Our testing laboratory presses small sample cups by hand, one at a time, and the force varies with the operator. We need a benchtop mould press with a cartesian loader, storage racks and a touch console.

1. It handles our present cups: 24 mm across, 15 mm high, with a 28 mm flange whose underside is 3 mm above the base.
2. It presses each cup to a set force of up to 480 N, for a set time and count, and records the force that the cup receives.
3. It presses 120 cups in half an hour with a 5 s hold. One reload by hand is acceptable.
4. At least 50 cups wait in it after one loading.
5. The loader carries up to 0.5 kg.
6. The machine fits a bench space 950 mm wide, 850 mm deep and 700 mm high. The console stands beside it, and loose cables may lie around it.
7. Two people can lift everything: 60 kg at most, console included.
8. The bench has one 230 V socket and no other supply. It may draw 300 W.
9. When the power is cut, nothing sinks or drops.
10. Staff can free a jam by hand with the power off.
11. It has a stop button. We fit our own guard later, and opening that guard must also stop all motion until someone resets it.
12. It works day shifts in a dry, clean room.
13. We need 10 machines a year. This is a middle-priced product: reliability comes before the last saving, but we won't pay for show.
14. The maker is a small milling shop. There is no budget for dies or moulds, and one fitter builds each machine.

# The design

**What has to move, and what has to push**

There are two very different loads here. The loader carries 0.5 kg, about 5 N. The press pushes 480 N. If the loader holds the cup during pressing, its guides must take the press force as well, so I keep the two apart.

First choice: what does the loader carry? A gripper that takes single cups needs another actuator and two hand-overs for every cup. A tray of six needs one exchange for six cups, and a plain fork can lift it. I choose trays, with five tiers in each of two racks: 10 trays, 60 cups.

The tray must not carry the press force either. Every seat lies 242 mm ahead of the lift screw, so 480 N there would load the lift guides with 116 N m. Instead a fixed boss stands up through fork and tray and lifts the cup 1.5 mm off its seat. The boss is 22 mm across and the tray's holes are 25. The fork's two prongs pass between the last two seats at each end and are necked to 5 mm beside a bay, which leaves the boss at least 1.5 mm all round. Each neck carries only half a tray: 2.5 N at 47 mm on a 5 x 8 section is about 2 MPa.

**One lift stroke for racks and anvil**

With the anvil low on the base, the fork would have to travel about 350 mm. I put the anvil on 169 mm legs, so that its boss stands just below the lowest tier. The fork's top then works between 223.5 and 401 mm above the bench, and a 200 mm stroke covers that. Tiers stand 40 mm apart. A cup takes 15 of that, and fork and pins take 11 of the remaining 25.

Each tray drops over two cone pegs in the rack. On the fork, two 3 mm pins enter it. The reach axis moves 114 mm between anvil and rack, out of a stroke of 125.

**Screws, motors and holding without power**

Reach, lift and press share one family of stage: a milled body 70 mm wide, two size 9 rails 50 mm apart, four blocks, an 8 mm ball screw and a 42 mm stepper of 0.37 N m. Ten machines use thirty of these, so tables, motor housings and bearing blocks repeat.

For the press I compare two leads, at 90 % efficiency. With 4 mm, 480 N takes 480 x 0.004 / (2π x 0.9) = 0.34 N m, which is 92 % of the motor's holding torque. With 2 mm it takes 0.17 N m, or 46 %. I take 2 mm for press and lift. Reach needs more speed and little force, so it gets 4 mm.

The 2 mm lead also helps when the power fails. Fork and tray weigh about 21 N, which turns the lift screw with 21 x 0.002 x 0.9 / 2π = 0.006 N m. I expect the motor's detent and the drag of the nut to hold about three times that, so I leave out brakes. This has to be tried on the first machine. A knob on each of these three motors lets staff wind the axis by hand.

The press pad stands 112 mm from its screw, so pressing gives 54 N m. Over blocks 51 mm apart, that is 54 / 0.051 / 2 = 530 N a block, well inside the static rating of a short size 9 block, about 2.5 kN. The thrust pushes the screw's bearing pair against a cap on four M2.5 screws, 120 N each.

**Keeping a tall column upright**

The travel axis is a bought actuator with a ball screw of 10 mm lead and a 60 mm motor of 0.66 N m. Its 160 N of rated thrust needs 0.28 N m. It carries about 11 kg, which takes only 22 N to accelerate at 2 m/s².

Its own rails are just 23 mm apart. With the fork some 380 mm above them, 0.01 mm of give in a block would move the fork by 0.17 mm. A second rail 189 mm away brings that down to 0.02 mm, so I add a size 15 rail under the front of the bridge. Two guides can fight each other. Of the two, only the actuator's saddle is therefore dowelled to the bridge, and the second block finds its own line in the play of its screws. A shim chosen at assembly fills the height.

**Closing the force loop**

The press force runs from pad through gusset, table, screw, body, post and stand into the base, and back up the anvil. The post is 60 x 28 mm and stands 147 mm behind the pad: 71 N m gives about 12 MPa across a row of its screw holes. In the 10 mm base, at the front edge of the stand, 480 N x 111 mm gives 32 MPa even if only a 100 mm strip works.

A load cell in the ram would need a moving cable. I put a flat 1 kN cell directly under the boss. Its lid touches neither cell nor boss, so all of the force on the cup goes through the cell. Frame flex then costs stroke, not accuracy.

**Making ten a year**

Without dies, extruded bodies and cast brackets are out. Nearly all structural pieces are 6061-T6, milled from sawn blocks or laser cut from plate, then anodised black. Steel would weigh almost three times as much against the 60 kg limit. Press pad and boss are turned stainless, because they touch the cups and get changed. The console is bent sheet steel.

Dowels place the pieces that matter. Where the pitch of two dowels isn't closely held, at the saddle and the fork, one dowel enters a slot.

**Wiring and stopping**

The 230 V ends in the console; the machine itself carries no more than 24 V. A chain takes the lift cable along the travel axis, while the reach cable trails over the bench. The console's six ports differ in keys or size, so no plug fits the wrong one. Stop button and guard port lie in the two channels of a safety relay, which cuts the supply of all four drivers until reset. A link plug in the guard port would let the machine run before the guard is fitted, and the press could close on a hand with its full force. I therefore leave the port's circuit open, which keeps all four drivers dead until the laboratory connects its guard. A blind plastic cap on the port keeps dust out and joins no contacts. The plug for the guard's cable is to come loose in the box, without a link; it isn't in the model yet.

**Building and servicing**

The actuator goes into its milled seat first, then the second rail and the chain. Each small stage is built on the bench. The reach stage goes on with its bridge, then column and fork, racks, anvil, press and console. Pad and boss unscrew with a tommy bar.

**Check against the brief**

1. Cups: met. Seats are 25 mm with a 28.6 mm recess.
2. Force: 480 N at 46 % of holding torque, measured under the cup; met by calculation. Accuracy is to be tested, and so is the program that sets time and count and keeps the record.
3. Rate: to be tested. I estimate 3.6 s of moves and 5 s of hold a cup, plus 21 s a tray exchange shared by six: about 12 s, or 24 minutes for 120. Acceleration, the checks at the home sensors and the reload must fit in the rest.
4. Capacity: met, 60.
5. Payload: met; 0.5 kg on a lift rated at 480 N.
6. Space: met, about 860 x 751 x 618 mm with the carriage at its far end. The reach cable also lies in a loop some 210 mm in front of the base. Trays go into the racks from behind, so staff must be able to reach the back.
7. Mass: about 50 kg by estimate; to be weighed.
8. Power: met if the bought supply is at least 84 % efficient, since 10.4 A at 24 V is 250 W at most.
9. Holding without power: to be tested. If fork or ram sinks, that axis needs a brake.
10. Freeing a jam: met on three axes by knobs, since even full rated thrust takes 0.17 N m, or 16 N at the rim of a 21 mm knob. The travel carriage has none and must be pushed; to be tested. If it won't move by hand, its motor must get a rear shaft and a knob too.
11. Stopping: the circuit cuts all four drivers until reset, but there are no brakes. How far the axes coast is to be tested, and the safety level assessed with the guard.
12. Room: met for dry, clean air only. The small stages' rails and screws are exposed, with wipers alone. Life in day shifts isn't shown: that of the press screw and its bearings at 480 N must be worked out from their makers' ratings before release.
13. Volume suits the processes; price isn't costed.
14. Shop: met for tooling, with no dies or moulds; building by one fitter is to be tried on the first machine.

The weak spots are my own trades. Without encoders, a lost step shows only at the next sensor. This stays open until the control program checks each axis at its home sensor between trays. There is no guard until the laboratory fits one, and until then the machine can't run. Sixty seats mean that a batch of 120 needs the reload.

design.py (build123d, millimetres) builds the pieces and their assembly, and ends with product, the parts list, where each made piece names the folder of its shop programs. Its other words: bodies: what moves as one, the first standing still; joins: how the copies of a body hold; joints: a tree, each at 0 in the pose drawn; after: joints that move first; stops: copies that meet at the end of a range; loops: pins that close a linkage; couples: gears, screws, belts and cables; cables: drawn only; order: each copy with the way it comes from, and how far; show: about six seconds of the product at work; yearly: how many are made in a year; spec: the ratings, loads, sizes and flows of such a product; drives: what moves each axis; tools: tool points with their payload; unit: two parts of one bought reducer or screw. Part 1 of 4:

FILE: design.py
"""Four-axis mould press with a cartesian tray loader, two racks and a touch console."""

import math
from collections import defaultdict

from build123d import *


RIGHT, LEFT, BACK, FRONT, UP, DOWN = (1, 0, 0), (-1, 0, 0), (0, 1, 0), (0, -1, 0), (0, 0, 1), (0, 0, -1)
CUT = Mode.SUBTRACT

# Metric screws: ISO 261 pitch, ISO 273 clearance, counterbore, key
PITCH = {2.5: 0.45, 3: 0.5, 4: 0.7, 5: 0.8, 6: 1, 12: 1.5}
CLEAR = {2.5: 2.9, 3: 3.4, 4: 4.5, 5: 5.5}
SINK_D = {3: 6.2, 4: 7.8, 5: 9.5}
SINK = {3: 3.5, 4: 4.5, 5: 5.5}
HEAD_D = {2.5: 4.5, 3: 5.5, 4: 7, 5: 8.5}
KEY = {2.5: 2, 3: 2.5, 4: 3, 5: 4}
FIT = 0.03  # comes off every pilot and spigot
LEAD_IN = 0.5
DOWEL_D, DOWEL_L, DOWEL_PILOT, PRESSED, SLIDING = 4, 10, 3.8, 3.98, 4.02  # ISO 2338 m6 dowels, tight in one piece and sliding in the other
DOWEL_SLOT = (6, 4.04, 6)  # length, width and depth of the milled slot that takes one dowel of a pair
NIP = 0.3  # a fixed pair of bearings stands this far out of its seat, so that the cap clamps it

# Base
BASE_L, BASE_W, BASE_T, BASE_R = 750, 730, 10, 15
FOOT_D, FOOT_H = 30, 10
FOOT_X, FOOT_Y, MID_FOOT_X, FOOT_STUD = 340, 320, 300, 7
SEAT_DEEP, SEAT_R, SEAT_ROOM = 2, 3.5, 0.5  # milled seats of the actuator and the support rail
SPARE_HOLES = [(s * x, y) for s in (-1, 1) for x, y in ((310, 123), (70, 226))]
DECK = FOOT_H + BASE_T

TRAVEL, REACH, LIFT, PRESS = (-50, 500), (-20, 105), (-188, 12), (-161, 39)
CARRIAGE_X = -240

# MGN9 miniature guide and HGH15 guide
RAIL_W, RAIL_H, RAIL_PITCH, RAIL_GRIP = 9, 6.5, 20, 3
BLOCK_W, BLOCK_L, BLOCK_H, BLOCK_HOLES, BLOCK_THREAD = 20, 29, 10, (15, 10), 3
SUPPORT_W, SUPPORT_L, SUPPORT_PITCH, SUPPORT_GRIP = 15, 640, 60, 9.7
SUPPORT_X, SUPPORT_Y = -6, -215
RUNNER_W, RUNNER_L, RUNNER_H, RUNNER_HOLES, RUNNER_THREAD = 34, 61, 28, 26, 5
STOP_L, STOP_W, STOP_H, STOP_SINK = 14, 24, 25, 5

# X actuator, bought whole: x along it, y from its middle, z from the deck
X_Y, X_FROM, X_TO = -26, -350, 320
X_W, X_H, X_WALL, X_FLOOR, X_AXIS, X_GAUGE = 65, 38, 6, 8, 41, 23
X_RAIL_L, X_LEAD, X_SCREW_D, X_JOURNAL = 645, 10, 12, 8
X_MID = (X_FROM + X_TO) / 2
X_GROOVE_Z, X_GROOVE, X_GROOVE_MOUTH, X_LINE_Z, X_PLUG_PITCH = 5.5, 3, 2.2, 15, 100
COVER_W, COVER_SKIRT, COVER_UNDER, COVER_TOP, COVER_WALL, COVER_GAP, COVER_HOLE = 55, 44.5, 60, 63, 2, 0.5, 4.1
HOUSING_W, HOUSING_Z, TONGUE_L, END_CAP_T, BEARING_PLATE_T = 68, 0.5, 10, 8, 16
X_MOTOR_W, X_MOTOR_L, X_MOTOR_HOLES, X_PILOT, X_FLANGE, X_HOUSING_L, X_MOTOR_THREAD = 60, 44, 50, 36, 7, 47, 12
X_PLATE_FACE = X_FROM - BEARING_PLATE_T
X_MOTOR_FACE = X_PLATE_FACE - X_HOUSING_L
X_COUPLING_AT, X_COUPLING_L = X_MOTOR_FACE + 9.5, 25
SADDLE_L, SADDLE_W, SADDLE_WAIST, SADDLE_WELL, SADDLE_T, SADDLE_THREAD = 90, 76, 51, 44.6, 7.5, 10.5
SADDLE_Z, WING_Z, WING_TOP, WING_GAP, SADDLE_TOP = X_FLOOR + BLOCK_H, 39, 43, 58, 66
X_BLOCK_AT, X_HOLDER_W, X_HOLDER_TOP, X_NUT_D, X_NUT_L = 30, 42, 56, 24, 42
X_BUFFER_Z, X_BUFFER_L, X_FLAG_T = 22, 5, 2.5
X_SENSOR_Z, X_SENSORS = 20, (CARRIAGE_X + TRAVEL[0] + 2, CARRIAGE_X + TRAVEL[0] + 29, CARRIAGE_X + TRAVEL[1] - 2)
X_BOX_AT, X_BOX, X_BOX_WALL, X_BOX_ROOM, X_BOX_SCREW, X_BOX_PORT, GLAND_L = (-348, -118), (44, 78), 6, 50, 32, 12, 22
DUCT_L, DUCT_W, DUCT_WALL, DUCT_R, DUCT_Z, DUCT_AT, DUCT_SCREW, DUCT_SCREW_Z = 112, 15, 1.5, 0.5, 2, (-210, 252), 48, 11
RISER_W, RISER_SINK, SHIM_T = 44, 9, 0.5
RISER_H = SEAT_DEEP + SADDLE_TOP - RUNNER_H - SHIM_T
BRIDGE_T, BRIDGE_LEFT, BRIDGE_FAR, BRIDGE_KNEE, BRIDGE_NECK, BRIDGE_TAB, BRIDGE_SCREW, TAB_SCREW = 12, -46, 12, -270, 20, 27, 40, 20
BRIDGE_Z = DECK + SADDLE_TOP

# Cable chain
CHAIN_Y, CHAIN_W, CHAIN_H, CHAIN_PITCH, CHAIN_BEND_X = -279, 75, 20, 25, 108
CHAIN_LOWER, CHAIN_BEND, CHAIN_UPPER, CHAIN_RESTING, CHAIN_SCREW, CHAIN_CHEEK, CHAIN_PIN = 16, 4, 11, 14, 23, 2.2, 7
CHAIN_PLAY, CHAIN_SWING, CHAIN_CABLE, CHAIN_RELIEF = 0.25, 46, 6, 8.5
CHAIN_R = CHAIN_PITCH / 2 / math.sin(math.pi / 2 / CHAIN_BEND)
CHAIN_FIXED_X, CHAIN_MOVING_X, CHAIN_TAB = CHAIN_BEND_X - CHAIN_LOWER * CHAIN_PITCH, 45, 5
CHAIN_LOW, CHAIN_UP = DECK + CHAIN_H / 2, DECK + CHAIN_H / 2 + 2 * CHAIN_R
CHAIN_END_X = CHAIN_BEND_X - CHAIN_UPPER * CHAIN_PITCH
ROLLING = range(CHAIN_RESTING + 1, CHAIN_LOWER + CHAIN_BEND + CHAIN_UPPER + 1)

# Small stages: x across, y along from the motor end of the body, z up from its back
STAGE_W, STAGE_H, SEAT, FLOOR, CHANNEL, AXIS, GAUGE = 70, 24, 23, 7, 38, 21, 50
LONG, SHORT, STAGE_SCREW_D = 300, 250, 8
BACK_SCREWS = {LONG: (110, 190, 270), SHORT: (35, 125, 215)}
BACK_GAUGE, BACK_DOWEL = 46, 20
END_DOWEL, TABLE_DOWEL, PEDESTAL_DOWEL, PEDESTAL_PEG = (24, 12), 26, 8, 4
END_T, END_H, END_SCREW, BUFFER_Z, BUFFER_L = 7, 47, (30, 14), 41, 10
Y_END_H, Y_LUG_W, Y_BUFFER_Z, STOP_POST_L = 32, 10, 36, 30
MOUNT_W, MOUNT_H, MOUNT_L, MOUNT_SPIGOT = 52, 44, 25, 26
MOTOR_W, MOTOR_L, MOTOR_HOLES, MOTOR_PILOT, MOTOR_BELL, SHAFT_D = 42, 47, 31, 22, 10, 5  # NEMA 17
MOTOR_FACE, MOTOR_THREAD, MOTOR_SINK = -END_T - MOUNT_L, 4.5, 5.5
COUPLING_L, COUPLING_SET = 24, 5
KNOB_D, KNOB_H, KNOB_HUB, KNOB_GAP, KNOB_SET, KNOB_BORE = 21, 12, 12, 8, 3, 8
FIXED_AT, FIXED_L, FAR_L, FAR_AT, PEDESTAL_W, PEDESTAL_H, BOSS_W, BOSS_TOP, PEDESTAL_SCREW = 13, 16, 10, 12, 37, 10, 24, 32, 15.3
CAP_T, CAP_HOLES, SPACER_L, LOCK_NUT = 5, 16.4, 6.5, (6, 12, 5)
TABLE_W, TABLE_L, TABLE_Z, TABLE_TOP, TABLE_HOLES = 74, 80, SEAT + BLOCK_H, 50, (36, 22)
HOLDER_W, HOLDER_FROM, HOLDER_TO, HOLDER_SPIGOT, HOLDER_SCREW = 29, -6, 14, 10, (11.5, 8)
NUT_D, NUT_FLANGE, NUT_PCD, NUT_T = 18, 31, 25, 4
SENSOR_Z, SENSOR_EAR, SENSOR_HOLES, SENSOR_HOLE_Z = 4, 2.5, 16, 3.5
FLAG_T, FLAG_Z, FLAG_HOLES, FLAG_TIP, BLADE_W, OVERRUN, SENSOR_PITCH = 5.5, 42, 10, 14, 10, 2, 27
SIDE_X, SIDE_H, SIDE_WALL, SIDE_END, SIDE_SLOT, SIDE_SCREWS = 58, 30, 2.5, 3, 44, (4, 26)
SIDE_RELIEF = 1  # the guide blocks pass the side covers by this much
SOCKET_X, SOCKET_Z, PLUG_L = 47, 15, 44
SHELL, SHELL_PLAY, SHELL_FLAT, SOCKET_FLANGE, BIG_SHELL, BIG_FLANGE = 12, 0.3, 0.8, (20, 2, 14), 16, (30, 3, 23)  # a flange: side, thickness, hole square
MOTOR_PLUG, MOTOR_PLUG_AT, SENSOR_PLUG, PLUG_PROUD = (12, 5, 4), 8, (4, 4, 2), 2.5
GROMMET_HOLE, GROMMET_AT = 6.5, (-46, 18)
Y_START, Y_TABLE, Z_TABLE, P_TABLE = -261, 100, 62, 89
Y_COVER_FROM, Y_COVER_H, Y_COVER_SCREWS = 31, 32, (45, 243)
BOX_FROM, BOX_KNEE, BOX_X, BOX_SOCKET_X, BIG_PLUG_L = -61, -13, 27, 42.5, 64
BOX_SCREWS, BOX_END, BOX_GROMMET = [(42, -7), (42, 23)], 10, BOX_FROM + 22
HOOD_FROM, HOOD_TO, HOOD_W, HOOD_SKIRT, HOOD_T, HOOD_R, HOOD_SCREW = -45, 31, 80, 14.5, 2.5, 2.5, 26
Y_DECK = BRIDGE_Z + BRIDGE_T

# Column, post and fork
TOP_W, TOP_FROM, TOP_TO, TOP_T = 80, -222, -85, 10
SOLE_W, SOLE_FROM, SOLE_TO, SOLE_T, SOLE_SCREW = 76, -172, -92, 10, (31, 7)
POST_W, POST_T, POST_H, POST_BEVEL, POST_HOLES, POST_TO_STAGE = 60, 28, 272, 2.5, (40, 14), 333
Z_BACK = -129
SOLE_Z = Y_DECK + TABLE_TOP + TOP_T
Z_TOP = SOLE_Z + SOLE_T + POST_TO_STAGE
YOKE_W, YOKE_T, YOKE_LOW, YOKE_HIGH = 116, 12, -46, 35
FORK_W, FORK_T, FORK_Z, FORK_PALM, FORK_L, FORK_PIN, PIN_PROUD = 160, 8, -45, 167, 235, 227, 3
PRONG_NECK, PRONG_BAY, POST_DOWEL, FORK_DOWEL = 5, 26, 26, 40
WEB_T, WEB_L, WEB_H, WEB_FLAT, WEB_TIP, WEB_BACK_SCREWS, WEB_FOOT_SCREWS = 8, 108, 51, 38, 13, (11, 42), (30, 80)
WEB_X, DOWEL_HOLE = (YOKE_W - WEB_T) / 2, 2.97

# Press, stand and anvil
P_BACK, LEG_W = 251, 12
LAND, LEG_PLAY, CORNER_RELIEF, STAND_DOWEL, ANVIL_DOWEL, PLATEN_DOWEL = 1.5, 0.03, (7, 2.2), 29, 27, 19
STAND_W, STAND_D, STAND_FOOT, STAND_LEG, STAND_TOP = 60, 72, 12, 144, 10
STAND_Y, STAND_SCREWS = P_BACK + POST_T / 2, (18, 44)
P_TOP = DECK + STAND_FOOT + STAND_LEG + STAND_TOP + POST_TO_STAGE
RAM_W, RAM_T, RAM_LOW, RAM_HIGH, PLATEN_T, PLATEN_L, PLATEN_SCREW = 70, 12, -27, 29, 8, 136, 28
RIB_T, RIB_L, RIB_H, RIB_FLAT, RIB_TIP, RIB_BACK_SCREWS, RIB_FOOT_SCREWS = 10, 121, 54, 62, 17, (14, 44), (35, 100)
PAD_D, PAD_H, PAD_STUD, PAD_STUD_L, PAD_RELIEF = 22, 6, 5, 7.5, (3.9, 1.3)
ANVIL_Y, ANVIL_W, ANVIL_FOOT, ANVIL_LEG, ANVIL_TOP = 118, 70, 10, 169, 8
SEAT_W, SEAT_T, SEAT_SCREW, BOSS_D, BOSS_H = 54, 6, 21, 22, 13.5
CELL_D, CELL_H, CELL_HUB, CELL_PCD, CELL_SUNK, CELL_LEAD_Z, CELL_WAY = 32, 8, 0.5, 22, 4, 6, 7
CELL_FOOT = DECK + ANVIL_FOOT + ANVIL_LEG + ANVIL_TOP - CELL_SUNK
ANVIL_Z = CELL_FOOT + CELL_H + CELL_HUB + BOSS_H
CLIP_X, CLIPS_Y, CLIP_SCREW, CLIP_T, CLIP_Z = -46, (250, 345), 9, 1.2, 2.5
PAD_REACH = P_BACK - TABLE_TOP - ANVIL_Y

# Racks: x from the middle, y from the front, z from the deck
RACK_X, RACK_Y, RACK_W, RACK_D, RACK_H, RACK_T, RACK_BAR = 232.5, 195, 235, 78, 410, 10, 12
RACK_IN = RACK_W - 2 * RACK_T
RACK_WINDOWS = ([(12, 201), (12, 130), (55, 201)], [(66, 197), (20, 119), (66, 65)], [(12, 108), (12, 28), (66, 28), (66, 45)])
TIES = [(RACK_BAR / 2, 119), (RACK_D - RACK_BAR / 2, 181), (RACK_D - RACK_BAR / 2, 57)]
RACK_FOOT_SCREWS, RACK_BOLTS, RACK_DOWEL, TIER_SCREW = (15, RACK_D - 15), (124, 42), 90, 8
TIERS, SHOWN_TIER, TRAY_LIFT = [214 + 40 * k for k in range(5)], 2, 7
LEDGE_W, LEDGE_T, LEDGE_SCREWS = 18, 8, (14, 64)
PEG_X, PEG_OFFSET, PEG_Y, PEG_D, PEG_H, PEG_PLAY, PEG_MOUTH = 93.5, 7, 5, 7, 5, 0.3, 2
TRAY_W, TRAY_FROM, TRAY_TO, TRAY_T, TRAY_BAR, TRAY_PIN_Y = 212, 2, 69, 5, 5, 64
SEAT_PITCH, SEAT_D, SEAT_Y, FINGER_Y, INDEX_Y = 30, 25, 37, 27, 63
SEATS = [SEAT_PITCH * (k - 2.5) for k in range(6)]
# A mould is a cup 24 across with a flange of 28, whose underside is 3 above its base
MOULD_H, RECESS_D, RECESS_DEEP, LIFT_OFF = 15, 28.6, 2, 1.5

# Console: from its front left corner on the bench
CONSOLE_AT, CONSOLE_TURN = (-896, -33, 0), -7
CASE_W, CASE_D, CASE_Z, CASE_LIP, CASE_TOP, CASE_RUN, CASE_T, CASE_R = 335, 275, 5, 48, 287, 207, 1.5, 2
SLOPE = math.degrees(math.atan2(CASE_TOP - CASE_LIP, CASE_RUN))
PANEL_W, PANEL_H, PANEL_T, PANEL_UP, PANEL_CUT, PANEL_HOLES, PANEL_DEEP = 268, 214, 6, 151, (236, 182), (250, 196), 36
BUTTON_AT, BUTTON_D, BUTTON_HOLE = (290, 241), 22, 22.5
RESET_AT, RESET_D, RESET_HOLE = (245, 241), 16, 16.3
CASE_SCREWS, BACK_FLANGE, BACK_FROM, BACK_TO, BACK_PLAY = [(263, z) for z in (32, 149, 266)], 22, 9, 285, 0.5
CHASSIS_FROM, CHASSIS_TO, CHASSIS_EDGE, CHASSIS_T, STANDOFF_L, CLINCH_HOLE = 55, 264, 6, 3, 8, 4.2
CHASSIS_Z = CASE_Z + CASE_T + STANDOFF_L - CHASSIS_T
SUPPLY_AT, SUPPLY_SIZE, SUPPLY_HOLES = (96, 108), (170, 102, 41), 78
DRIVER_AT, DRIVER_SIZE, DRIVER_HOLES = [(50 + 62 * k, 211) for k in range(4)], (32, 93, 55), 84
RELAY_AT, RELAY_SIZE, RELAY_HOLES = (296, 212), (22.5, 90, 110), 32
BOARD_AT, BOARD_SIZE, BOARD_HOLES, BOARD_T = (250, 107), (126, 96), (116, 86), 1.6
# Each circuit has its own connector: the shell's size, and the angle between its two keys
CODES = {"Press": (SHELL, 45), "Cell": (8, 105), "Lift": (SHELL, 75), "Reach": (SHELL, 105), "X": (SHELL, 135), "Guard": (SHELL, 165)}
PORTS = {name: (50 + 46 * k, 110) for k, name in enumerate(CODES)}
INLET_AT, INLET_CUT, INLET_HOLES = (60, 190), (29, 48), 40
EARTH_STUDS, CASE_EARTH, STUD_HOLE, STUD_L, BARE_D, LUG_Z = [(110 + 35 * k, 160) for k in range(3)], (225, 150), 4, 12, 12, 3.7
INLET_PINS, INLET_DROP, CORD_END, MAINS_PLUG_D, MAINS_PLUG_AT = [(-7, -2), (0, 2), (7, -2)], 12, 50, 36, (-130, 350)
FAN_AT, FAN_W, FAN_T, FAN_HOLES = (260, 200), 60, 15, 50
SLOT_W, VENTS = 4, [(x, z, 65) for x in (80, 165, 250) for z in (40, 50, 60, 70)]


def grid(a, b, x=0, y=0):
    """The corners of a rectangle a x b about (x, y)."""
    return [(x + i * a / 2, y + j * b / 2) for i in (-1, 1) for j in (-1, 1)]


def pair(x, y=0):
    return [(-x, y), (x, y)]


def circle(d, angles, x=0, y=0):
    return [(x + d / 2 * math.cos(math.radians(a)), y + d / 2 * math.sin(math.radians(a))) for a in angles]


def on_x(x, points):
    return [(x, y, z) for y, z in points]


def on_y(y, points):
    return [(x, y, z) for x, z in points]


def on_z(z, points):
    return [(x, y, z) for x, y in points]


def rail_holes(length, pitch=RAIL_PITCH):
    count = int((length - 10) // pitch) + 1
    return [pitch * (k - (count - 1) / 2) for k in range(count)]


def rail_screws(length):
    """A miniature rail is screwed down in every second hole, counted from both ends."""
    holes = rail_holes(length)
    return [s for k, s in enumerate(holes) if min(k, len(holes) - 1 - k) % 2 == 0]


# Hole patterns that two pieces share
NUT_ANGLES = (30, 150, 210, 330)
FEET = grid(2 * FOOT_X, 2 * FOOT_Y) + [(0, -FOOT_Y), (0, FOOT_Y + 10), (0, X_Y)] + pair(MID_FOOT_X, X_Y)  # three stand under the actuator
X_BOLTS = [(X_MID + 200 * (k - 1.5), s * 21.3) for k in range(4) for s in (-1, 1)]
X_BLOCKS = grid(2 * X_BLOCK_AT, X_GAUGE)
GLAND_CORES, X_LEAD_D = circle(3.4, (90, 210, 330)), 2.4
X_BOX_SCREWS = [(0, -X_BOX_SCREW), (0, X_BOX_SCREW)]
X_FLAG_SCREWS = [(s * FLAG_HOLES / 2, 50) for s in (-1, 1)]
COVER_SCREWS = (-8, 8)
WING_DOWELS = [(0, s * (SADDLE_W + WING_GAP) / 4) for s in (-1, 1)]
WING_SCREWS = [(s * x, side * (SADDLE_W + WING_GAP) / 4) for x, side in ((BRIDGE_SCREW, -1), (TAB_SCREW, 1)) for s in (-1, 1)]
RISER_SCREWS = grid(2 * BRIDGE_SCREW, 24)
BRIDGE_SCREWS = [(x, X_Y + y) for x, y in WING_SCREWS] + [(x, SUPPORT_Y + y) for x, y in RISER_SCREWS]
CHAIN_FIXED = [(CHAIN_FIXED_X - 26, CHAIN_Y + s * CHAIN_SCREW) for s in (-1, 1)]
CHAIN_MOVING = [(CHAIN_MOVING_X, CHAIN_Y + s * CHAIN_SCREW) for s in (-1, 1)]
STOPS = [(SUPPORT_X + s * (SUPPORT_L + STOP_L) / 2, SUPPORT_Y) for s in (-1, 1)]
BLOCKS = grid(GAUGE, TABLE_L - BLOCK_L)
BLOCK_SCREWS = [p for x, y in BLOCKS for p in grid(*BLOCK_HOLES, x, y)]
HOLDER_SCREWS = [(s * HOLDER_SCREW[0], HOLDER_SCREW[1]) for s in (-1, 1)]
END_SCREWS = [(s * END_SCREW[0], END_SCREW[1]) for s in (-1, 1)]
MOTOR_SCREWS = grid(MOTOR_HOLES, MOTOR_HOLES, 0, AXIS)
FIXED_SCREWS = grid(2 * PEDESTAL_SCREW, FIXED_L / 2, 0, FIXED_L / 2)
FAR_SCREWS = [(-PEDESTAL_SCREW, 0), (PEDESTAL_SCREW, 0)]
CAP_SCREWS = grid(CAP_HOLES, CAP_HOLES, 0, AXIS)
FLAG_SCREWS = [(s * FLAG_HOLES / 2, FLAG_Z) for s in (-1, 1)]
SIDE_COVER_SCREWS = [(y, z) for y in (-END_T / 2, LONG + END_T / 2) for z in SIDE_SCREWS]
HOOD_SCREWS = [(-HOOD_SCREW, -END_T / 2), (HOOD_SCREW, -END_T / 2)]
SOLE_SCREWS = [(s * SOLE_SCREW[0], y) for s in (-1, 1) for y in (SOLE_FROM + SOLE_SCREW[1], SOLE_TO - SOLE_SCREW[1])]
POST_SCREWS = [(s * BACK_GAUGE / 2, POST_TO_STAGE - y) for s in (-1, 1) for y in BACK_SCREWS[LONG]]
YOKE_SCREWS = [(s * WEB_X, FORK_Z + z) for s in (-1, 1) for z in (FORK_T / 2, *(FORK_T + h for h in WEB_BACK_SCREWS))]
FORK_SCREWS = [(s * WEB_X, y) for s in (-1, 1) for y in WEB_FOOT_SCREWS]
FORK_PINS = [(SEATS[0], FORK_PIN), (SEATS[-1], FORK_PIN)]
PLATEN_SCREWS = [(s * PLATEN_SCREW, -RAM_T / 2) for s in (-1, 1)] + [(0, -RAM_T - y) for y in RIB_FOOT_SCREWS]
STAND_LEGS, ANVIL_LEGS = grid(STAND_W - LEG_W, STAND_D - LEG_W), grid(ANVIL_W - LEG_W, ANVIL_W - LEG_W)
ANVIL_SCREWS, CELL_SCREWS = [(0, -22), (0, 22)], circle(CELL_PCD, (30, 150, 270))
RACK_LOW_SCREWS = TIES[::2] + [(y, RACK_BAR / 2) for y in RACK_FOOT_SCREWS]
RACK_HIGH_SCREWS = [TIES[1]] + [(y, RACK_H - RACK_BAR / 2) for y in (RACK_BAR / 2, RACK_D - RACK_BAR / 2)]
RACK_LEDGE_SCREWS = [(y, z - LEDGE_T / 2) for z in TIERS for y in LEDGE_SCREWS]
CHASSIS_SCREWS = grid(CASE_W - 24, 140, CASE_W / 2, 180)
LEDGE_HOLES = [(PEG_X, PEG_Y), (PEG_X + PEG_OFFSET, RACK_D - PEG_Y)]
TRAY_PINS = [(SEAT_PITCH * k, TRAY_PIN_Y) for k in range(-3, 4)]
CLIP_SCREWS = [(CLIP_X - CLIP_SCREW, y) for y in CLIPS_Y]
END_DOWELS, TABLE_DOWELS, POST_DOWELS = pair(*END_DOWEL), pair(TABLE_DOWEL), pair(POST_DOWEL)
FIXED_DOWELS, FAR_DOWELS = pair(PEDESTAL_DOWEL, FIXED_L - DOWEL_D), pair(PEDESTAL_DOWEL)
SOLE_DOWELS, FORK_DOWELS, PLATEN_DOWELS = pair(SOLE_SCREW[0], (SOLE_FROM + SOLE_TO) / 2), pair(FORK_DOWEL, FORK_T / 2), pair(PLATEN_DOWEL, -RAM_T / 2)
STAND_DOWELS, ANVIL_DOWELS, RACK_DOWELS = [(0, -STAND_DOWEL), (0, STAND_DOWEL)], pair(ANVIL_DOWEL), pair(RACK_DOWEL, RACK_D / 2)
BASE_DOWELS = [(x, STAND_Y + y) for x, y in STAND_DOWELS] + [(x, ANVIL_Y + y) for x, y in ANVIL_DOWELS] + [(s * RACK_X + x, RACK_Y + y) for s in (-1, 1) for x, y in RACK_DOWELS]
# Saddle and fork each meet one round hole and one slot, which points at that hole
BRIDGE_DOWELS, YOKE_DOWELS = [(x, X_Y + y, 0) for x, y in WING_DOWELS], [(x, YOKE_T, FORK_Z + z) for x, z in FORK_DOWELS]
BRIDGE_SLOT, YOKE_SLOT = Plane(BRIDGE_DOWELS[0], x_dir=BACK, z_dir=UP), Plane(YOKE_DOWELS[0], x_dir=RIGHT, z_dir=FRONT)


def back_dowels(length):
    return [(-BACK_GAUGE / 2, BACK_SCREWS[length][0] + BACK_DOWEL), (BACK_GAUGE / 2, BACK_SCREWS[length][-1] - BACK_DOWEL)]


def floor_dowels(length):
    return [(x, FIXED_AT + y) for x, y in FIXED_DOWELS] + [(x, length - FAR_AT + y) for x, y in FAR_DOWELS]


def flange_screws(flange, u=0, v=0):
    return grid(flange[2], flange[2], u, v)


def table_stroke(length):
    """Where the middle of a table stands at each end of its stroke."""
    return (Y_TABLE + REACH[0], Y_TABLE + REACH[1]) if length == SHORT else (Z_TABLE - LIFT[1], Z_TABLE - LIFT[0])


def stage_side(length):
    """The side of a stage that carries its sensors."""
    return 1 if length == SHORT else -1


def stage_sensors(length):
    """Limit, home, limit: the blade's edge reaches a limit sensor just before the table meets its buffer."""
    near, far = table_stroke(length)
    outside = BLADE_W / 2 - OVERRUN
    return near - outside, near - outside + SENSOR_PITCH, far + outside


def sensor_screws(places, z):
    return [(p + s * SENSOR_HOLES / 2, z + SENSOR_HOLE_Z) for p in places for s in (-1, 1)]


X_SIDE_SCREWS = sensor_screws(X_SENSORS, X_SENSOR_Z) + [(x + s * DUCT_SCREW, DUCT_SCREW_Z) for x in DUCT_AT for s in (-1, 1)]


# Features, each added to or cut from the piece that is being built

def extrusion(plane, outline, start, end, mode=Mode.ADD):
    """An outline of corners (u, v) or (u, v, radius), extruded along the plane's normal."""
    with BuildSketch(mode=Mode.PRIVATE) as sketch:
        corners = [p[:2] for p in outline]
        turning = sum(a[0] * b[1] - a[1] * b[0] for a, b in zip(corners, corners[1:] + corners[:1]))
        Polygon(*(corners if turning > 0 else corners[::-1]), align=None)
        for u, v, radius in (p for p in outline if len(p) == 3 and p[2]):
            fillet(sketch.vertices().sort_by_distance((u, v, 0))[0], radius)
    extrude(plane.offset(start) * sketch.sketch, end - start, dir=plane.z_dir, mode=mode)


def along_x(outline, x0, x1, mode=Mode.ADD):
    extrusion(Plane.YZ, outline, x0, x1, mode)


def along_y(outline, y0, y1, mode=Mode.ADD):
    extrusion(Plane.XZ, outline, -y1, -y0, mode)


def along_z(outline, z0, z1, mode=Mode.ADD):
    extrusion(Plane.XY, outline, z0, z1, mode)


def rectangle(u0, u1, v0, v1, r=0):
    return [(u0, v0, r), (u1, v0, r), (u1, v1, r), (u0, v1, r)]


def centred(a, b, r=0, u=0, v=0):
    return rectangle(u - a / 2, u + a / 2, v - b / 2, v + b / 2, r)


def symmetric(half):
    return half + [(-p[0], *p[1:]) for p in reversed(half)]


def octagon(w, corner):
    return symmetric([(w / 2 - corner, -w / 2), (w / 2, corner - w / 2), (w / 2, w / 2 - corner), (w / 2 - corner, w / 2)])


def block(x0, x1, y0, y1, z0, z1, r=0, mode=Mode.ADD):
    along_z(rectangle(x0, x1, y0, y1, r), z0, z1, mode)


def turned(profile, mode=Mode.ADD):
    """A profile of (radius, z), revolved about z."""
    with BuildSketch(mode=Mode.PRIVATE) as sketch:
        Polygon(*profile, align=None)
    revolve(Plane.XZ * sketch.sketch, Axis.Z, mode=mode)


def stepped(*steps):
    """A shaft along z of (diameter, from, to) steps."""
    turned([(0, steps[0][1]), *(p for d, a, b in steps for p in ((d / 2, a), (d / 2, b))), (0, steps[-1][2])])


def pins(points, way, d, length, mode=Mode.ADD):
    with Locations(*(Plane(p, z_dir=way) for p in points)):
        Cylinder(d / 2, length, align=(Align.CENTER, Align.CENTER, Align.MIN), mode=mode)


def drill(points, way, d, depth):
    pins(points, way, d, depth, CUT)


def cone(points, way, d, small):
    with Locations(*(Plane(p, z_dir=way) for p in points)):
        Cone(d / 2, small / 2, (d - small) / 2, align=(Align.CENTER, Align.CENTER, Align.MIN), mode=CUT)


def bore(point, way, d, depth):
    """An H7 seat with its lead-in."""
    drill([point], way, d, depth)
    cone([point], way, d + 2 * LEAD_IN, d - 1)


def spigot(point, way, d, length):
    pins([point], way, d - FIT, length - LEAD_IN)
    with Locations(Plane(point, z_dir=way).offset(length - LEAD_IN)):
        Cone((d - FIT) / 2, (d - FIT) / 2 - LEAD_IN, LEAD_IN, align=(Align.CENTER, Align.CENTER, Align.MIN))


def tap(points, way, m, depth):
    """A blind thread; its core hole runs three pitches further."""
    drill(points, way, m, depth)
    drill(points, way, round(m - PITCH[m], 2), depth + 3 * PITCH[m])


def tap_through(points, way, m, thickness):
    drill(points, way, m, thickness)


def ream_through(points, way, d, thickness):
    """A dowel's hole with its lead-in."""
    drill(points, way, d, thickness)
    cone(points, way, d + 0.6, d - 1)


def ream_end(points, way, d):
    """A blind one in an end face, reamed down to the drill's point; a pressed dowel stops there."""
    ream_through(points, way, d, DOWEL_L / 2 + (d > DOWEL_D))


def ream(points, way, d, depth=None):
    """A blind one whose pilot hole runs on; a pressed dowel stops on the step."""
    depth = depth or DOWEL_L / 2 + (d > DOWEL_D)
    ream_through(points, way, d, depth)
    drill(points, way, DOWEL_PILOT, depth + 0.6)


def dowel_slot(mouth):
    """A blind slot along the plane's x, with its lead-in. Its flanks clock the piece, and its length takes up the error of the dowels' pitch."""
    length, width, depth = DOWEL_SLOT
    with BuildSketch(mode=Mode.PRIVATE) as slot:
        SlotOverall(length, width)
    extrude(mouth * slot.sketch, depth, mode=CUT)
    chamfer(edges(Select.LAST).filter_by(mouth).group_by(Axis(mouth.origin, mouth.z_dir))[0], LEAD_IN)


def clearance(points, way, m, thickness):
    drill(points, way, CLEAR[m], thickness)


def counterbore(points, way, m, thickness, depth=None):
    clearance(points, way, m, thickness)
    drill(points, way, SINK_D[m], depth or SINK[m])


def countersink(points, way, m, thickness):
    clearance(points, way, m, thickness)
    cone(points, way, 2.24 * m, m)


# Base and support rail

def make_base_plate():
    """The two seats are milled and the dowel holes reamed in one set-up; actuator and rail lie against the far edges of their seats."""
    with BuildPart() as piece:
        along_z(centred(BASE_L, BASE_W, BASE_R), 0, BASE_T)
        for x, y, length, width in ((X_MID, X_Y, X_TO - X_FROM, X_W), (SUPPORT_X, SUPPORT_Y, SUPPORT_L, SUPPORT_W)):
            along_z(centred(length + 2 * SEAT_R, width + SEAT_ROOM, SEAT_R, x, y - SEAT_ROOM / 2), BASE_T - SEAT_DEEP, BASE_T, CUT)
        tap_through(on_z(BASE_T, FEET), DOWN, 6, BASE_T)
        rail = [(SUPPORT_X + x, SUPPORT_Y) for x in rail_holes(SUPPORT_L, SUPPORT_PITCH)]
        box = [(X_BOX_AT[0] + x, X_BOX_AT[1] + y) for x, y in X_BOX_SCREWS]
        tap_through(on_z(BASE_T, [(x, X_Y + y) for x, y in X_BOLTS] + rail + CHAIN_FIXED + box + CLIP_SCREWS), DOWN, 4, BASE_T)
        racks = [p for s in (-1, 1) for p in grid(*RACK_BOLTS, s * RACK_X, RACK_Y + RACK_D / 2)]
        press = grid(*STAND_SCREWS, 0, STAND_Y) + [(x, ANVIL_Y + y) for x, y in ANVIL_SCREWS]
        tap_through(on_z(BASE_T, STOPS + SPARE_HOLES + racks + press), DOWN, 5, BASE_T)
        ream(on_z(BASE_T, BASE_DOWELS), DOWN, PRESSED)
    return piece.part


def make_rail_stop():
    with BuildPart() as piece:
        along_z(centred(STOP_L, STOP_W, 1.5), 0, STOP_H)
        counterbore([(0, 0, STOP_H)], DOWN, 5, STOP_H, STOP_SINK)
    return piece.part


def make_riser():
    """Stands on the HGH15 block and carries the near end of the bridge"""
    with BuildPart() as piece:
        along_z(centred(SADDLE_L, RISER_W, 2), 0, RISER_H)
        counterbore(on_z(RISER_H, grid(RUNNER_HOLES, RUNNER_HOLES)), DOWN, 4, RISER_H, RISER_SINK)
        tap(on_z(RISER_H, RISER_SCREWS), DOWN, 4, 10.5)
    return piece.part


def make_shim():
    """Cut from 0.3, 0.4, 0.5, 0.6 or 0.8 sheet, to the gap that the bridge leaves over the riser once it is tight on the saddle"""
    with BuildPart() as piece:
        along_z(centred(SADDLE_L, RISER_W, 2), 0, SHIM_T)
        clearance(on_z(SHIM_T, RISER_SCREWS), DOWN, 4, SHIM_T)
    return piece.part


def make_bridge():
    """Dowelled to the saddle only: the support block finds its own line in the play of the riser's screws."""
    near, far = Y_START + BOX_FROM, Y_START + SHORT + END_T
    with BuildPart() as piece:
        along_z([(SIDE_X, near), (SIDE_X, far, 2), (BRIDGE_TAB, far, 8), (BRIDGE_TAB, BRIDGE_FAR, 2), (BRIDGE_LEFT, BRIDGE_FAR, 2),
                 (BRIDGE_LEFT, BRIDGE_KNEE, 2), (BRIDGE_NECK, BRIDGE_KNEE, 8), (BRIDGE_NECK, near, 2)], 0, BRIDGE_T)
        counterbore(on_z(BRIDGE_T, BRIDGE_SCREWS + CHAIN_MOVING), DOWN, 4, BRIDGE_T)
        counterbore([(s * BACK_GAUGE / 2, Y_START + y, 0) for s in (-1, 1) for y in BACK_SCREWS[SHORT]], UP, 4, BRIDGE_T)
        tap_through([(x, Y_START + y, BRIDGE_T) for x, y in BOX_SCREWS], DOWN, 4, BRIDGE_T)
        ream(BRIDGE_DOWELS[1:], UP, SLIDING)
        dowel_slot(BRIDGE_SLOT)
        ream([(x, Y_START + y, BRIDGE_T) for x, y in back_dowels(SHORT)], DOWN, SLIDING)
    return piece.part


# X actuator: the parts of the bought unit; its bearings and inner screws are left out

def make_x_body():
    """The lips of the groove in its side hold a sensor's lead."""
    side, inside = X_W / 2, X_W / 2 - X_WALL
    groove = [(side, -X_GROOVE_MOUTH), (side - 0.5, -X_GROOVE_MOUTH), (side - 0.5, -X_GROOVE), (side - X_GROOVE, -X_GROOVE)]
    groove = [(y, X_GROOVE_Z + z / 2) for y, z in groove + [(y, -z) for y, z in reversed(groove)]]
    line = [(side, X_LINE_Z - 0.7), (side - 0.7, X_LINE_Z), (side, X_LINE_Z + 0.7)]
    shoulder = (X_GAUGE - RAIL_W) / 2
    with BuildPart() as piece:
        along_x(symmetric([(side, -SEAT_DEEP), *groove, *line, (side, X_H - 1), (side - 1, X_H), (inside, X_H), (inside, X_FLOOR), (shoulder, X_FLOOR), (shoulder, X_FLOOR + 1)]), X_FROM, X_TO)
        counterbore(on_z(X_FLOOR, X_BOLTS), DOWN, 4, X_FLOOR + SEAT_DEEP)
        tap_through(on_y(-side, X_SIDE_SCREWS), BACK, 3, X_WALL)
        drill([(X_PLUG_PITCH * k, s * (side - X_WALL / 2 - 0.3), X_H) for k in range(-3, 4) for s in (-1, 1)], DOWN, 3.5, 4)
    return piece.part


def make_x_rail():
    with BuildPart() as piece:
        along_x(race(RAIL_W, 0, RAIL_H, 4.4, 0.8, 0.3), -X_RAIL_L / 2, X_RAIL_L / 2)
    return piece.part


def make_x_cover():
    side = COVER_W / 2
    with BuildPart() as piece:
        along_x(symmetric([(side - 2 * COVER_WALL, COVER_UNDER), (side - COVER_WALL, COVER_UNDER - COVER_WALL), (side - COVER_WALL, COVER_SKIRT), (side, COVER_SKIRT),
                           (side, COVER_TOP - 4), (side - 3, COVER_TOP - 1), (12, COVER_TOP)]), X_FROM + COVER_GAP, X_TO - COVER_GAP)
        drill([(x, y, COVER_TOP) for x in (X_FROM + TONGUE_L / 2, X_TO - TONGUE_L / 2) for y in COVER_SCREWS], DOWN, COVER_HOLE, COVER_TOP - COVER_UNDER)
    return piece.part


def tongue(way):
    """The part of a housing that fits into the body's channel, carries the cover and holds a buffer."""
    half, ends = X_W / 2 - X_WALL - FIT / 2, sorted((0, way * TONGUE_L))
    along_x(symmetric([(half, X_FLOOR + 1), (half, X_H), (half - 3.5, COVER_SKIRT), (half - 3.5, COVER_UNDER, 2)]), *ends)
    tap([(way * TONGUE_L / 2, y, COVER_UNDER) for y in COVER_SCREWS], DOWN, 3, 6.5)
    drill([(way * TONGUE_L, 0, X_BUFFER_Z)], (-way, 0, 0), 3, 5)


def make_x_end_housing():
    with BuildPart() as piece:
        shoulder = [(HOUSING_W / 2, HOUSING_Z, 1), (HOUSING_W / 2, X_H + 1, 2), (COVER_W / 2 + 1, COVER_SKIRT, 8), (COVER_W / 2 + 1, COVER_TOP - 1, 4), (12, COVER_TOP + 0.5)]
        along_x(symmetric(shoulder), 0, END_CAP_T)
        for low, high in ((6, 17), (22, COVER_TOP - 6)):
            along_x(rectangle(4 - COVER_W / 2, COVER_W / 2 - 4, low, high, 2), END_CAP_T - 0.8, END_CAP_T, CUT)
        tongue(-1)
        drill([(-TONGUE_L, 0, X_AXIS)], RIGHT, X_JOURNAL + 0.06, TONGUE_L + 3)
    return piece.part


def make_x_bearing_housing():
    with BuildPart() as piece:
        along_x(rectangle(-HOUSING_W / 2, HOUSING_W / 2, HOUSING_Z, X_AXIS + X_MOTOR_W / 2, 2), -BEARING_PLATE_T, 0)
        tongue(1)
        drill([(-BEARING_PLATE_T, 0, X_AXIS)], RIGHT, X_JOURNAL + 0.06, BEARING_PLATE_T + TONGUE_L)
    return piece.part


def make_x_motor_housing():
    """Takes the pilot and the 50 mm hole square of a 60 mm motor; a key reaches the coupling through its top"""
    with BuildPart() as piece:
        along_z(centred(X_MOTOR_W, X_MOTOR_W, 3), 0, X_HOUSING_L)
        bore((0, 0, 0), UP, X_PILOT, X_HOUSING_L)
        tap(on_z(0, grid(X_MOTOR_HOLES, X_MOTOR_HOLES)), UP, 4, X_MOTOR_THREAD)
        drill([(0, X_MOTOR_W / 2, X_COUPLING_AT - X_MOTOR_FACE + z) for z in (COUPLING_SET, X_COUPLING_L - COUPLING_SET)], FRONT, 6.5, X_MOTOR_W / 2)
    return piece.part


def make_x_saddle():
    """With its four guide blocks and the nut's housing."""
    half, floor = SADDLE_L / 2, SADDLE_Z + SADDLE_T
    with BuildPart() as piece:
        block(-half, half, -SADDLE_W / 2, SADDLE_W / 2, WING_Z, SADDLE_TOP)
        block(-half, half, -SADDLE_WAIST / 2, SADDLE_WAIST / 2, SADDLE_Z, WING_Z)
        block(-half, half, -WING_GAP / 2, WING_GAP / 2, WING_TOP, SADDLE_TOP, mode=CUT)
        block(-half, half, -SADDLE_WELL / 2, SADDLE_WELL / 2, floor, WING_TOP, mode=CUT)
        along_z(centred(X_NUT_L, X_HOLDER_W), floor, X_HOLDER_TOP)
        drill([(-half, 0, X_AXIS)], RIGHT, X_NUT_D, SADDLE_L)
        for x, y in X_BLOCKS:
            along_z(centred(BLOCK_L, BLOCK_W, 0, x, y), X_FLOOR + 2, SADDLE_Z)
            along_x([(y + u, X_FLOOR + v) for u, v in race(RAIL_W + 0.06, 0, RAIL_H + 0.05, 4.4, 0.8, 0.2)], x - BLOCK_L / 2, x + BLOCK_L / 2, CUT)
        tap(on_z(SADDLE_TOP, WING_SCREWS), DOWN, 4, SADDLE_THREAD)
        ream(on_z(SADDLE_TOP, WING_DOWELS), DOWN, PRESSED)
        tap_through(on_y(-SADDLE_W / 2, X_FLAG_SCREWS), BACK, 3, (SADDLE_W - WING_GAP) / 2)
    return piece.part


def make_x_ball_screw():
    near, far = X_FROM + TONGUE_L, X_TO - TONGUE_L
    with BuildPart() as piece:
        stepped((6, X_PLATE_FACE - 22, X_PLATE_FACE - 11), (X_JOURNAL, X_PLATE_FACE - 11, near), (X_SCREW_D, near, far - 0.5), (X_JOURNAL, far - 0.5, X_TO))
        flat(2.5, X_PLATE_FACE - 22, X_PLATE_FACE - 12)
    return piece.part


# What is fitted to the X actuator

def make_x_junction_box():
    """Open below; the travel motor's and the sensors' leads come in by two glands and end on the socket"""
    side = X_BOX[0] / 2
    with BuildPart() as piece:
        along_z(centred(*X_BOX, 2), 0, SIDE_H)
        along_z(centred(X_BOX[0] - 2 * X_BOX_WALL, X_BOX_ROOM, 5.5), 0, SIDE_H - SIDE_WALL, CUT)
        counterbore(on_z(SIDE_H, X_BOX_SCREWS), DOWN, 4, SIDE_H, 8)
        drill([(-side, -X_BOX_PORT, SOCKET_Z)], RIGHT, SHELL + SHELL_PLAY, X_BOX_WALL + 1)
        tap_through(on_x(-side, flange_screws(SOCKET_FLANGE, -X_BOX_PORT, SOCKET_Z)), RIGHT, 2.5, X_BOX_WALL + 1)
        for s in (-1, 1):
            tap_through([(s * side, -s * X_BOX_PORT, SOCKET_Z)], (-s, 0, 0), 12, X_BOX_WALL + 1)
    return piece.part


def make_x_flag():
    with BuildPart() as piece:
        along_z(symmetric([(BLADE_W / 2, X_SENSOR_Z + 10, 1), (BLADE_W / 2, 44, 1), (10, 44, 1), (10, 56, 1)]), 0, X_FLAG_T)
        clearance(on_z(X_FLAG_T, X_FLAG_SCREWS), DOWN, 3, X_FLAG_T)
    return piece.part


def make_sensor_duct():
    with BuildPart() as piece:
        along_x(centred(DUCT_W, DUCT_W, DUCT_R), -DUCT_L / 2, DUCT_L / 2)
        along_x(centred(DUCT_W - 2 * DUCT_WALL, DUCT_W - 2 * DUCT_WALL), -DUCT_L / 2, DUCT_L / 2, CUT)
        counterbore([(s * DUCT_SCREW, -DUCT_W / 2, DUCT_SCREW_Z - DUCT_Z - DUCT_W / 2) for s in (-1, 1)], BACK, 3, DUCT_W, DUCT_WALL)
    return piece.part


# The small stage of the reach, lift and press axes

def stage_body(length):
    side = stage_side(length)
    with BuildPart() as piece:
        block(-STAGE_W / 2, STAGE_W / 2, 0, length, 0, STAGE_H)
        block(-(GAUGE + RAIL_W) / 2, (GAUGE + RAIL_W) / 2 + 0.5, 0, length, SEAT, STAGE_H, mode=CUT)  # the master rail lies against the left shoulder
        block(-CHANNEL / 2, CHANNEL / 2, 0, length, FLOOR, SEAT, mode=CUT)
        tap([(s * GAUGE / 2, length / 2 + y, SEAT) for s in (-1, 1) for y in rail_screws(length - 5)], DOWN, 3, 8.5)
        tap_through([(x, FIXED_AT + y, FLOOR) for x, y in FIXED_SCREWS] + [(x, length - FAR_AT, FLOOR) for x, _ in FAR_SCREWS], DOWN, 3, FLOOR)
        tap([(s * BACK_GAUGE / 2, y, 0) for s in (-1, 1) for y in BACK_SCREWS[length]], UP, 4, 10.5)
        tap(on_y(0, END_SCREWS), BACK, 4, 10.5)
        tap(on_y(length, END_SCREWS), FRONT, 4, 10.5)
        ream_through(on_z(FLOOR, floor_dowels(length)), DOWN, PRESSED, FLOOR)  # these set the screw's bearings to the rails and take its thrust
        ream_end(on_y(0, END_DOWELS), BACK, PRESSED)
        ream(on_z(0, back_dowels(length)), UP, PRESSED)
        tap(on_x(side * STAGE_W / 2, sensor_screws(stage_sensors(length), SENSOR_Z)), (-side, 0, 0), 3, 7)
        if length == SHORT:
            tap([(STAGE_W / 2, y, SIDE_SCREWS[0]) for y in Y_COVER_SCREWS], LEFT, 3, 8.5)
    return piece.part


def make_long_body():
    return stage_body(LONG)


def make_short_body():
    return stage_body(SHORT)


def end_plate(y0):
    along_y(rectangle(-STAGE_W / 2, STAGE_W / 2, 0, END_H), y0, y0 + END_T)
    clearance(on_y(y0, END_SCREWS), BACK, 4, END_T)
    tap_through([(0, y0, BUFFER_Z)], BACK, 3, END_T)
    tap([(-STAGE_W / 2, y0 + END_T / 2, z) for z in SIDE_SCREWS], RIGHT, 3, 8.5)


def make_motor_end_plate():
    with BuildPart() as piece:
        end_plate(-END_T)
        bore((0, -END_T, AXIS), BACK, MOUNT_SPIGOT, END_T)
        counterbore(on_y(0, MOTOR_SCREWS), FRONT, 3, END_T, MOTOR_SINK)
        ream_through(on_y(0, END_DOWELS), FRONT, SLIDING, END_T)
        tap(on_z(END_H, HOOD_SCREWS), DOWN, 3, 6.5)
    return piece.part


def make_far_end_plate():
    with BuildPart() as piece:
        end_plate(0)
    return piece.part


def make_y_end_plate():
    """Level with the side cover, but for the lug that holds the buffer."""
    with BuildPart() as piece:
        along_y(symmetric([(STAGE_W / 2, 0), (STAGE_W / 2, Y_END_H), (Y_LUG_W / 2, Y_END_H, 5.5), (Y_LUG_W / 2, Y_BUFFER_Z + 4, 2)]), 0, END_T)
        clearance(on_y(0, END_SCREWS), BACK, 4, END_T)
        tap_through([(0, 0, Y_BUFFER_Z)], BACK, 3, END_T)
    return piece.part


def make_motor_housing():
    """Takes the NEMA 17 pilot and hole square; a key reaches the coupling through its top."""
    with BuildPart() as piece:
        along_y(rectangle(-MOUNT_W / 2, MOUNT_W / 2, 0, MOUNT_H, 2), 0, MOUNT_L)
        spigot((0, MOUNT_L, AXIS), BACK, MOUNT_SPIGOT, 3)
        bore((0, 0, AXIS), BACK, MOTOR_PILOT, MOUNT_L + 3)
        clearance(on_y(0, MOTOR_SCREWS), BACK, 3, MOUNT_L)
        drill([(0, COUPLING_SET - COUPLING_L - MOTOR_FACE, MOUNT_H)], DOWN, 6.5, MOUNT_H - AXIS)
    return piece.part


def pedestal(y0, y1, screws, dowels):
    block(-PEDESTAL_W / 2, PEDESTAL_W / 2, y0, y1, FLOOR, FLOOR + PEDESTAL_H)
    block(-BOSS_W / 2, BOSS_W / 2, y0, y1, FLOOR + PEDESTAL_H, BOSS_TOP)
    clearance(on_z(FLOOR + PEDESTAL_H, screws), DOWN, 3, PEDESTAL_H)
    ream(on_z(FLOOR, dowels), UP, SLIDING, PEDESTAL_PEG + 0.5)

def make_fixed_block():
    with BuildPart() as piece:
        pedestal(NIP, FIXED_L, FIXED_SCREWS, FIXED_DOWELS)
        drill([(0, 0, AXIS)], BACK, 14, FIXED_L)
        bore((0, NIP, AXIS), BACK, 17, 12 - NIP)  # two 706
        tap(on_y(NIP, CAP_SCREWS), BACK, 2.5, 6.5)
    return piece.part


def make_bearing_cap():
    """Bears on the outer rings only and takes the screw's thrust."""
    with BuildPart() as piece:
        along_z(centred(BOSS_W, 2 * (BOSS_TOP - AXIS), 2), 0, CAP_T)
        drill([(0, 0, CAP_T)], DOWN, 14, CAP_T)
        clearance(on_z(CAP_T, grid(CAP_HOLES, CAP_HOLES)), DOWN, 2.5, CAP_T)
    return piece.part


def make_far_block():
    with BuildPart() as piece:
        pedestal(-FAR_L / 2, FAR_L / 2, FAR_SCREWS, FAR_DOWELS)
        drill([(0, -FAR_L / 2, AXIS)], BACK, 13, FAR_L)
        bore((0, -FAR_L / 2, AXIS), BACK, 15, 6.5)  # 696 floats here
    return piece.part


SPACER = (6.2, 9.5, SPACER_L)


def ring(inner, outer, length):
    with BuildPart() as piece:
        turned([(inner / 2, 0), (outer / 2, 0), (outer / 2, length), (inner / 2, length)])
    return piece.part


def make_spacer():
    """Between the lock nut and the inner rings"""
    return ring(*SPACER)


def make_table():
    high = TABLE_TOP - TABLE_Z
    with BuildPart() as piece:
        along_z(centred(TABLE_W, TABLE_L, 1.5), TABLE_Z, TABLE_TOP)
        bore((0, (HOLDER_FROM + HOLDER_TO) / 2, TABLE_Z), UP, HOLDER_SPIGOT, high)
        counterbore(on_z(TABLE_TOP, BLOCK_SCREWS + HOLDER_SCREWS), DOWN, 3, high)
        tap(on_z(TABLE_TOP, grid(*TABLE_HOLES)), DOWN, 5, 11)
        ream(on_z(TABLE_TOP, TABLE_DOWELS), DOWN, PRESSED)
        for s in (-1, 1):
            tap(on_x(s * TABLE_W / 2, FLAG_SCREWS), (-s, 0, 0), 3, 8)
    return piece.part


def make_nut_holder():
    with BuildPart() as piece:
        block(-HOLDER_W / 2, HOLDER_W / 2, HOLDER_FROM, HOLDER_TO, FLOOR + 2, TABLE_Z)
        spigot((0, (HOLDER_FROM + HOLDER_TO) / 2, TABLE_Z), UP, HOLDER_SPIGOT, 4)
        bore((0, HOLDER_FROM, AXIS), BACK, NUT_D, HOLDER_TO - HOLDER_FROM)
        tap(on_y(HOLDER_FROM, circle(NUT_PCD, NUT_ANGLES, 0, AXIS)), BACK, 3, 7.5)
        tap(on_z(TABLE_Z, HOLDER_SCREWS), DOWN, 3, 7.5)
    return piece.part


def make_flag():
    """Its blade passes through the slots of the sensors"""
    with BuildPart() as piece:
        along_x(symmetric([(BLADE_W / 2, FLAG_TIP, 1), (BLADE_W / 2, FLAG_Z - 14, 4), (10, FLAG_Z - 6, 1), (10, FLAG_Z + 6, 1)]), 0, FLAG_T)
        along_x(rectangle(-12, 12, FLAG_TIP, FLAG_Z - 6), 0, FLAG_T - 1.5, CUT)
        clearance(on_x(FLAG_T, FLAG_SCREWS), LEFT, 3, FLAG_T)
    return piece.part


KNOB_PROFILE = [(KNOB_HUB / 2, 0), (KNOB_HUB / 2, 5.5), (KNOB_HUB / 2 + 2.5, 7.5), (KNOB_D / 2 - LEAD_IN, 7.5), (KNOB_D / 2, 8), (KNOB_D / 2, KNOB_H - LEAD_IN), (KNOB_D / 2 - LEAD_IN, KNOB_H)]


def make_knob():
    with BuildPart() as piece:
        turned([(0, 0), *KNOB_PROFILE, (0, KNOB_H)])
        drill([(0, 0, 0)], UP, SHAFT_D - 0.2, KNOB_BORE + 0.6)
        drill([(0, 0, 0)], UP, SHAFT_D, KNOB_BORE)
        tap_through([(0, KNOB_HUB / 2, KNOB_SET)], FRONT, 3, KNOB_HUB / 2)
    return piece.part


def make_sensor_cover():
    """Covers the sensors of an upright stage. It carries the socket and its harness, which unplugs from the sensors and the motor."""
    inner, wide = -STAGE_W / 2, SIDE_X - STAGE_W / 2
    with BuildPart() as piece:
        along_x(rectangle(-END_T, LONG + END_T, 0, SIDE_H), -SIDE_X, inner)
        along_x(rectangle(SIDE_END, LONG - SIDE_END, SIDE_WALL, SIDE_H - SIDE_WALL, 6), SIDE_WALL - SIDE_X, inner, CUT)
        along_x(rectangle(30, LONG - 30, SIDE_H / 2, SIDE_H), -SIDE_SLOT, inner, CUT)  # the flag runs here
        along_x(rectangle(6, LONG - 6, SIDE_H / 2, SIDE_H), inner - SIDE_RELIEF, inner, CUT)
        clearance(on_x(-SIDE_X, SIDE_COVER_SCREWS), RIGHT, 3, wide)
        drill([(-SOCKET_X, -END_T, SOCKET_Z)], BACK, SHELL + SHELL_PLAY, END_T + SIDE_END + 2)
        tap(on_y(-END_T, flange_screws(SOCKET_FLANGE, -SOCKET_X, SOCKET_Z)), BACK, 2.5, 7)
        drill([(*GROMMET_AT, SIDE_H)], DOWN, GROMMET_HOLE, SIDE_WALL)
    return piece.part


def make_y_sensor_cover():
    inner, wide = STAGE_W / 2, SIDE_X - STAGE_W / 2
    with BuildPart() as piece:
        along_x(rectangle(Y_COVER_FROM, SHORT + END_T, 0, Y_COVER_H), inner, SIDE_X)
        along_x(rectangle(Y_COVER_SCREWS[0] + 8, Y_COVER_SCREWS[1] - 8, SIDE_WALL, Y_COVER_H - SIDE_WALL, 6), inner, SIDE_X - SIDE_WALL, CUT)
        along_x(rectangle(Y_COVER_SCREWS[0] + 20, Y_COVER_SCREWS[1] - 20, Y_COVER_H / 2, Y_COVER_H), inner, SIDE_SLOT, CUT)  # the flag runs here
        along_x(rectangle(Y_COVER_FROM, SHORT + END_T, SEAT - 1, Y_COVER_H), inner, inner + SIDE_RELIEF, CUT)
        clearance([(SIDE_X, y, SIDE_SCREWS[0]) for y in Y_COVER_SCREWS], LEFT, 3, wide)
        drill([(SIDE_X - 7, Y_COVER_FROM, SOCKET_Z)], BACK, 6.5, Y_COVER_SCREWS[0] + 9 - Y_COVER_FROM)
    return piece.part


def make_junction_box():
    """Open below; joins the reach motor's and sensors' leads to the large socket."""
    with BuildPart() as piece:
        along_z([(BOX_X, BOX_FROM), (SIDE_X, BOX_FROM), (SIDE_X, Y_COVER_FROM), (STAGE_W / 2 + 0.5, Y_COVER_FROM), (STAGE_W / 2 + 0.5, BOX_KNEE, 6), (BOX_X, BOX_KNEE - 9)], 0, SIDE_H)
        block(BOX_X + SIDE_WALL, SIDE_X - SIDE_WALL, BOX_FROM + BOX_END, BOX_KNEE - 11, 0, SIDE_H - SIDE_WALL, 5.5, CUT)
        counterbore(on_z(SIDE_H, BOX_SCREWS), DOWN, 4, SIDE_H, 8)
        drill([(BOX_SOCKET_X, BOX_FROM, SOCKET_Z)], BACK, BIG_SHELL + 0.5, BOX_END + 1)
        tap(on_y(BOX_FROM, flange_screws(BIG_FLANGE, BOX_SOCKET_X, SOCKET_Z)), BACK, 3, 6.5)
        drill([(SIDE_X - 7, Y_COVER_FROM, SOCKET_Z)], FRONT, 6.5, Y_COVER_FROM - BOX_KNEE + 16)
        drill([(BOX_X, BOX_GROMMET, SOCKET_Z)], RIGHT, GROMMET_HOLE, SIDE_WALL + 1)
    return piece.part


def make_y_hood():
    with BuildPart() as piece:
        outer, inner = HOOD_W / 2, HOOD_W / 2 - HOOD_T
        along_y(symmetric([(inner, 0, HOOD_R), (inner, -HOOD_SKIRT), (outer, -HOOD_SKIRT), (outer, HOOD_T, HOOD_R + HOOD_T)]), HOOD_FROM, HOOD_TO)
        countersink(on_z(HOOD_T, HOOD_SCREWS), DOWN, 3, HOOD_T)
    return piece.part


# Column and fork

def make_y_top_plate():
    with BuildPart() as piece:
        block(-TOP_W / 2, TOP_W / 2, TOP_FROM, TOP_TO, 0, TOP_T, 1.5)
        counterbore(on_z(TOP_T, grid(*TABLE_HOLES, 0, Y_START + Y_TABLE)), DOWN, 5, TOP_T, 7)
        tap_through(on_z(TOP_T, SOLE_SCREWS), DOWN, 4, TOP_T)
        ream([(x, Y_START + Y_TABLE + y, 0) for x, y in TABLE_DOWELS], UP, SLIDING)
        ream(on_z(TOP_T, SOLE_DOWELS), DOWN, PRESSED)
    return piece.part


def make_column_sole():
    with BuildPart() as piece:
        block(-SOLE_W / 2, SOLE_W / 2, SOLE_FROM, SOLE_TO, 0, SOLE_T, 1.5)
        counterbore(on_z(SOLE_T, SOLE_SCREWS), DOWN, 4, SOLE_T)
        counterbore(on_z(0, grid(*POST_HOLES, 0, Z_BACK - POST_T / 2)), UP, 5, SOLE_T)
        ream(on_z(0, SOLE_DOWELS), UP, SLIDING)
        ream([(x, Z_BACK - POST_T / 2 + y, SOLE_T) for x, y in POST_DOWELS], DOWN, PRESSED)
    return piece.part
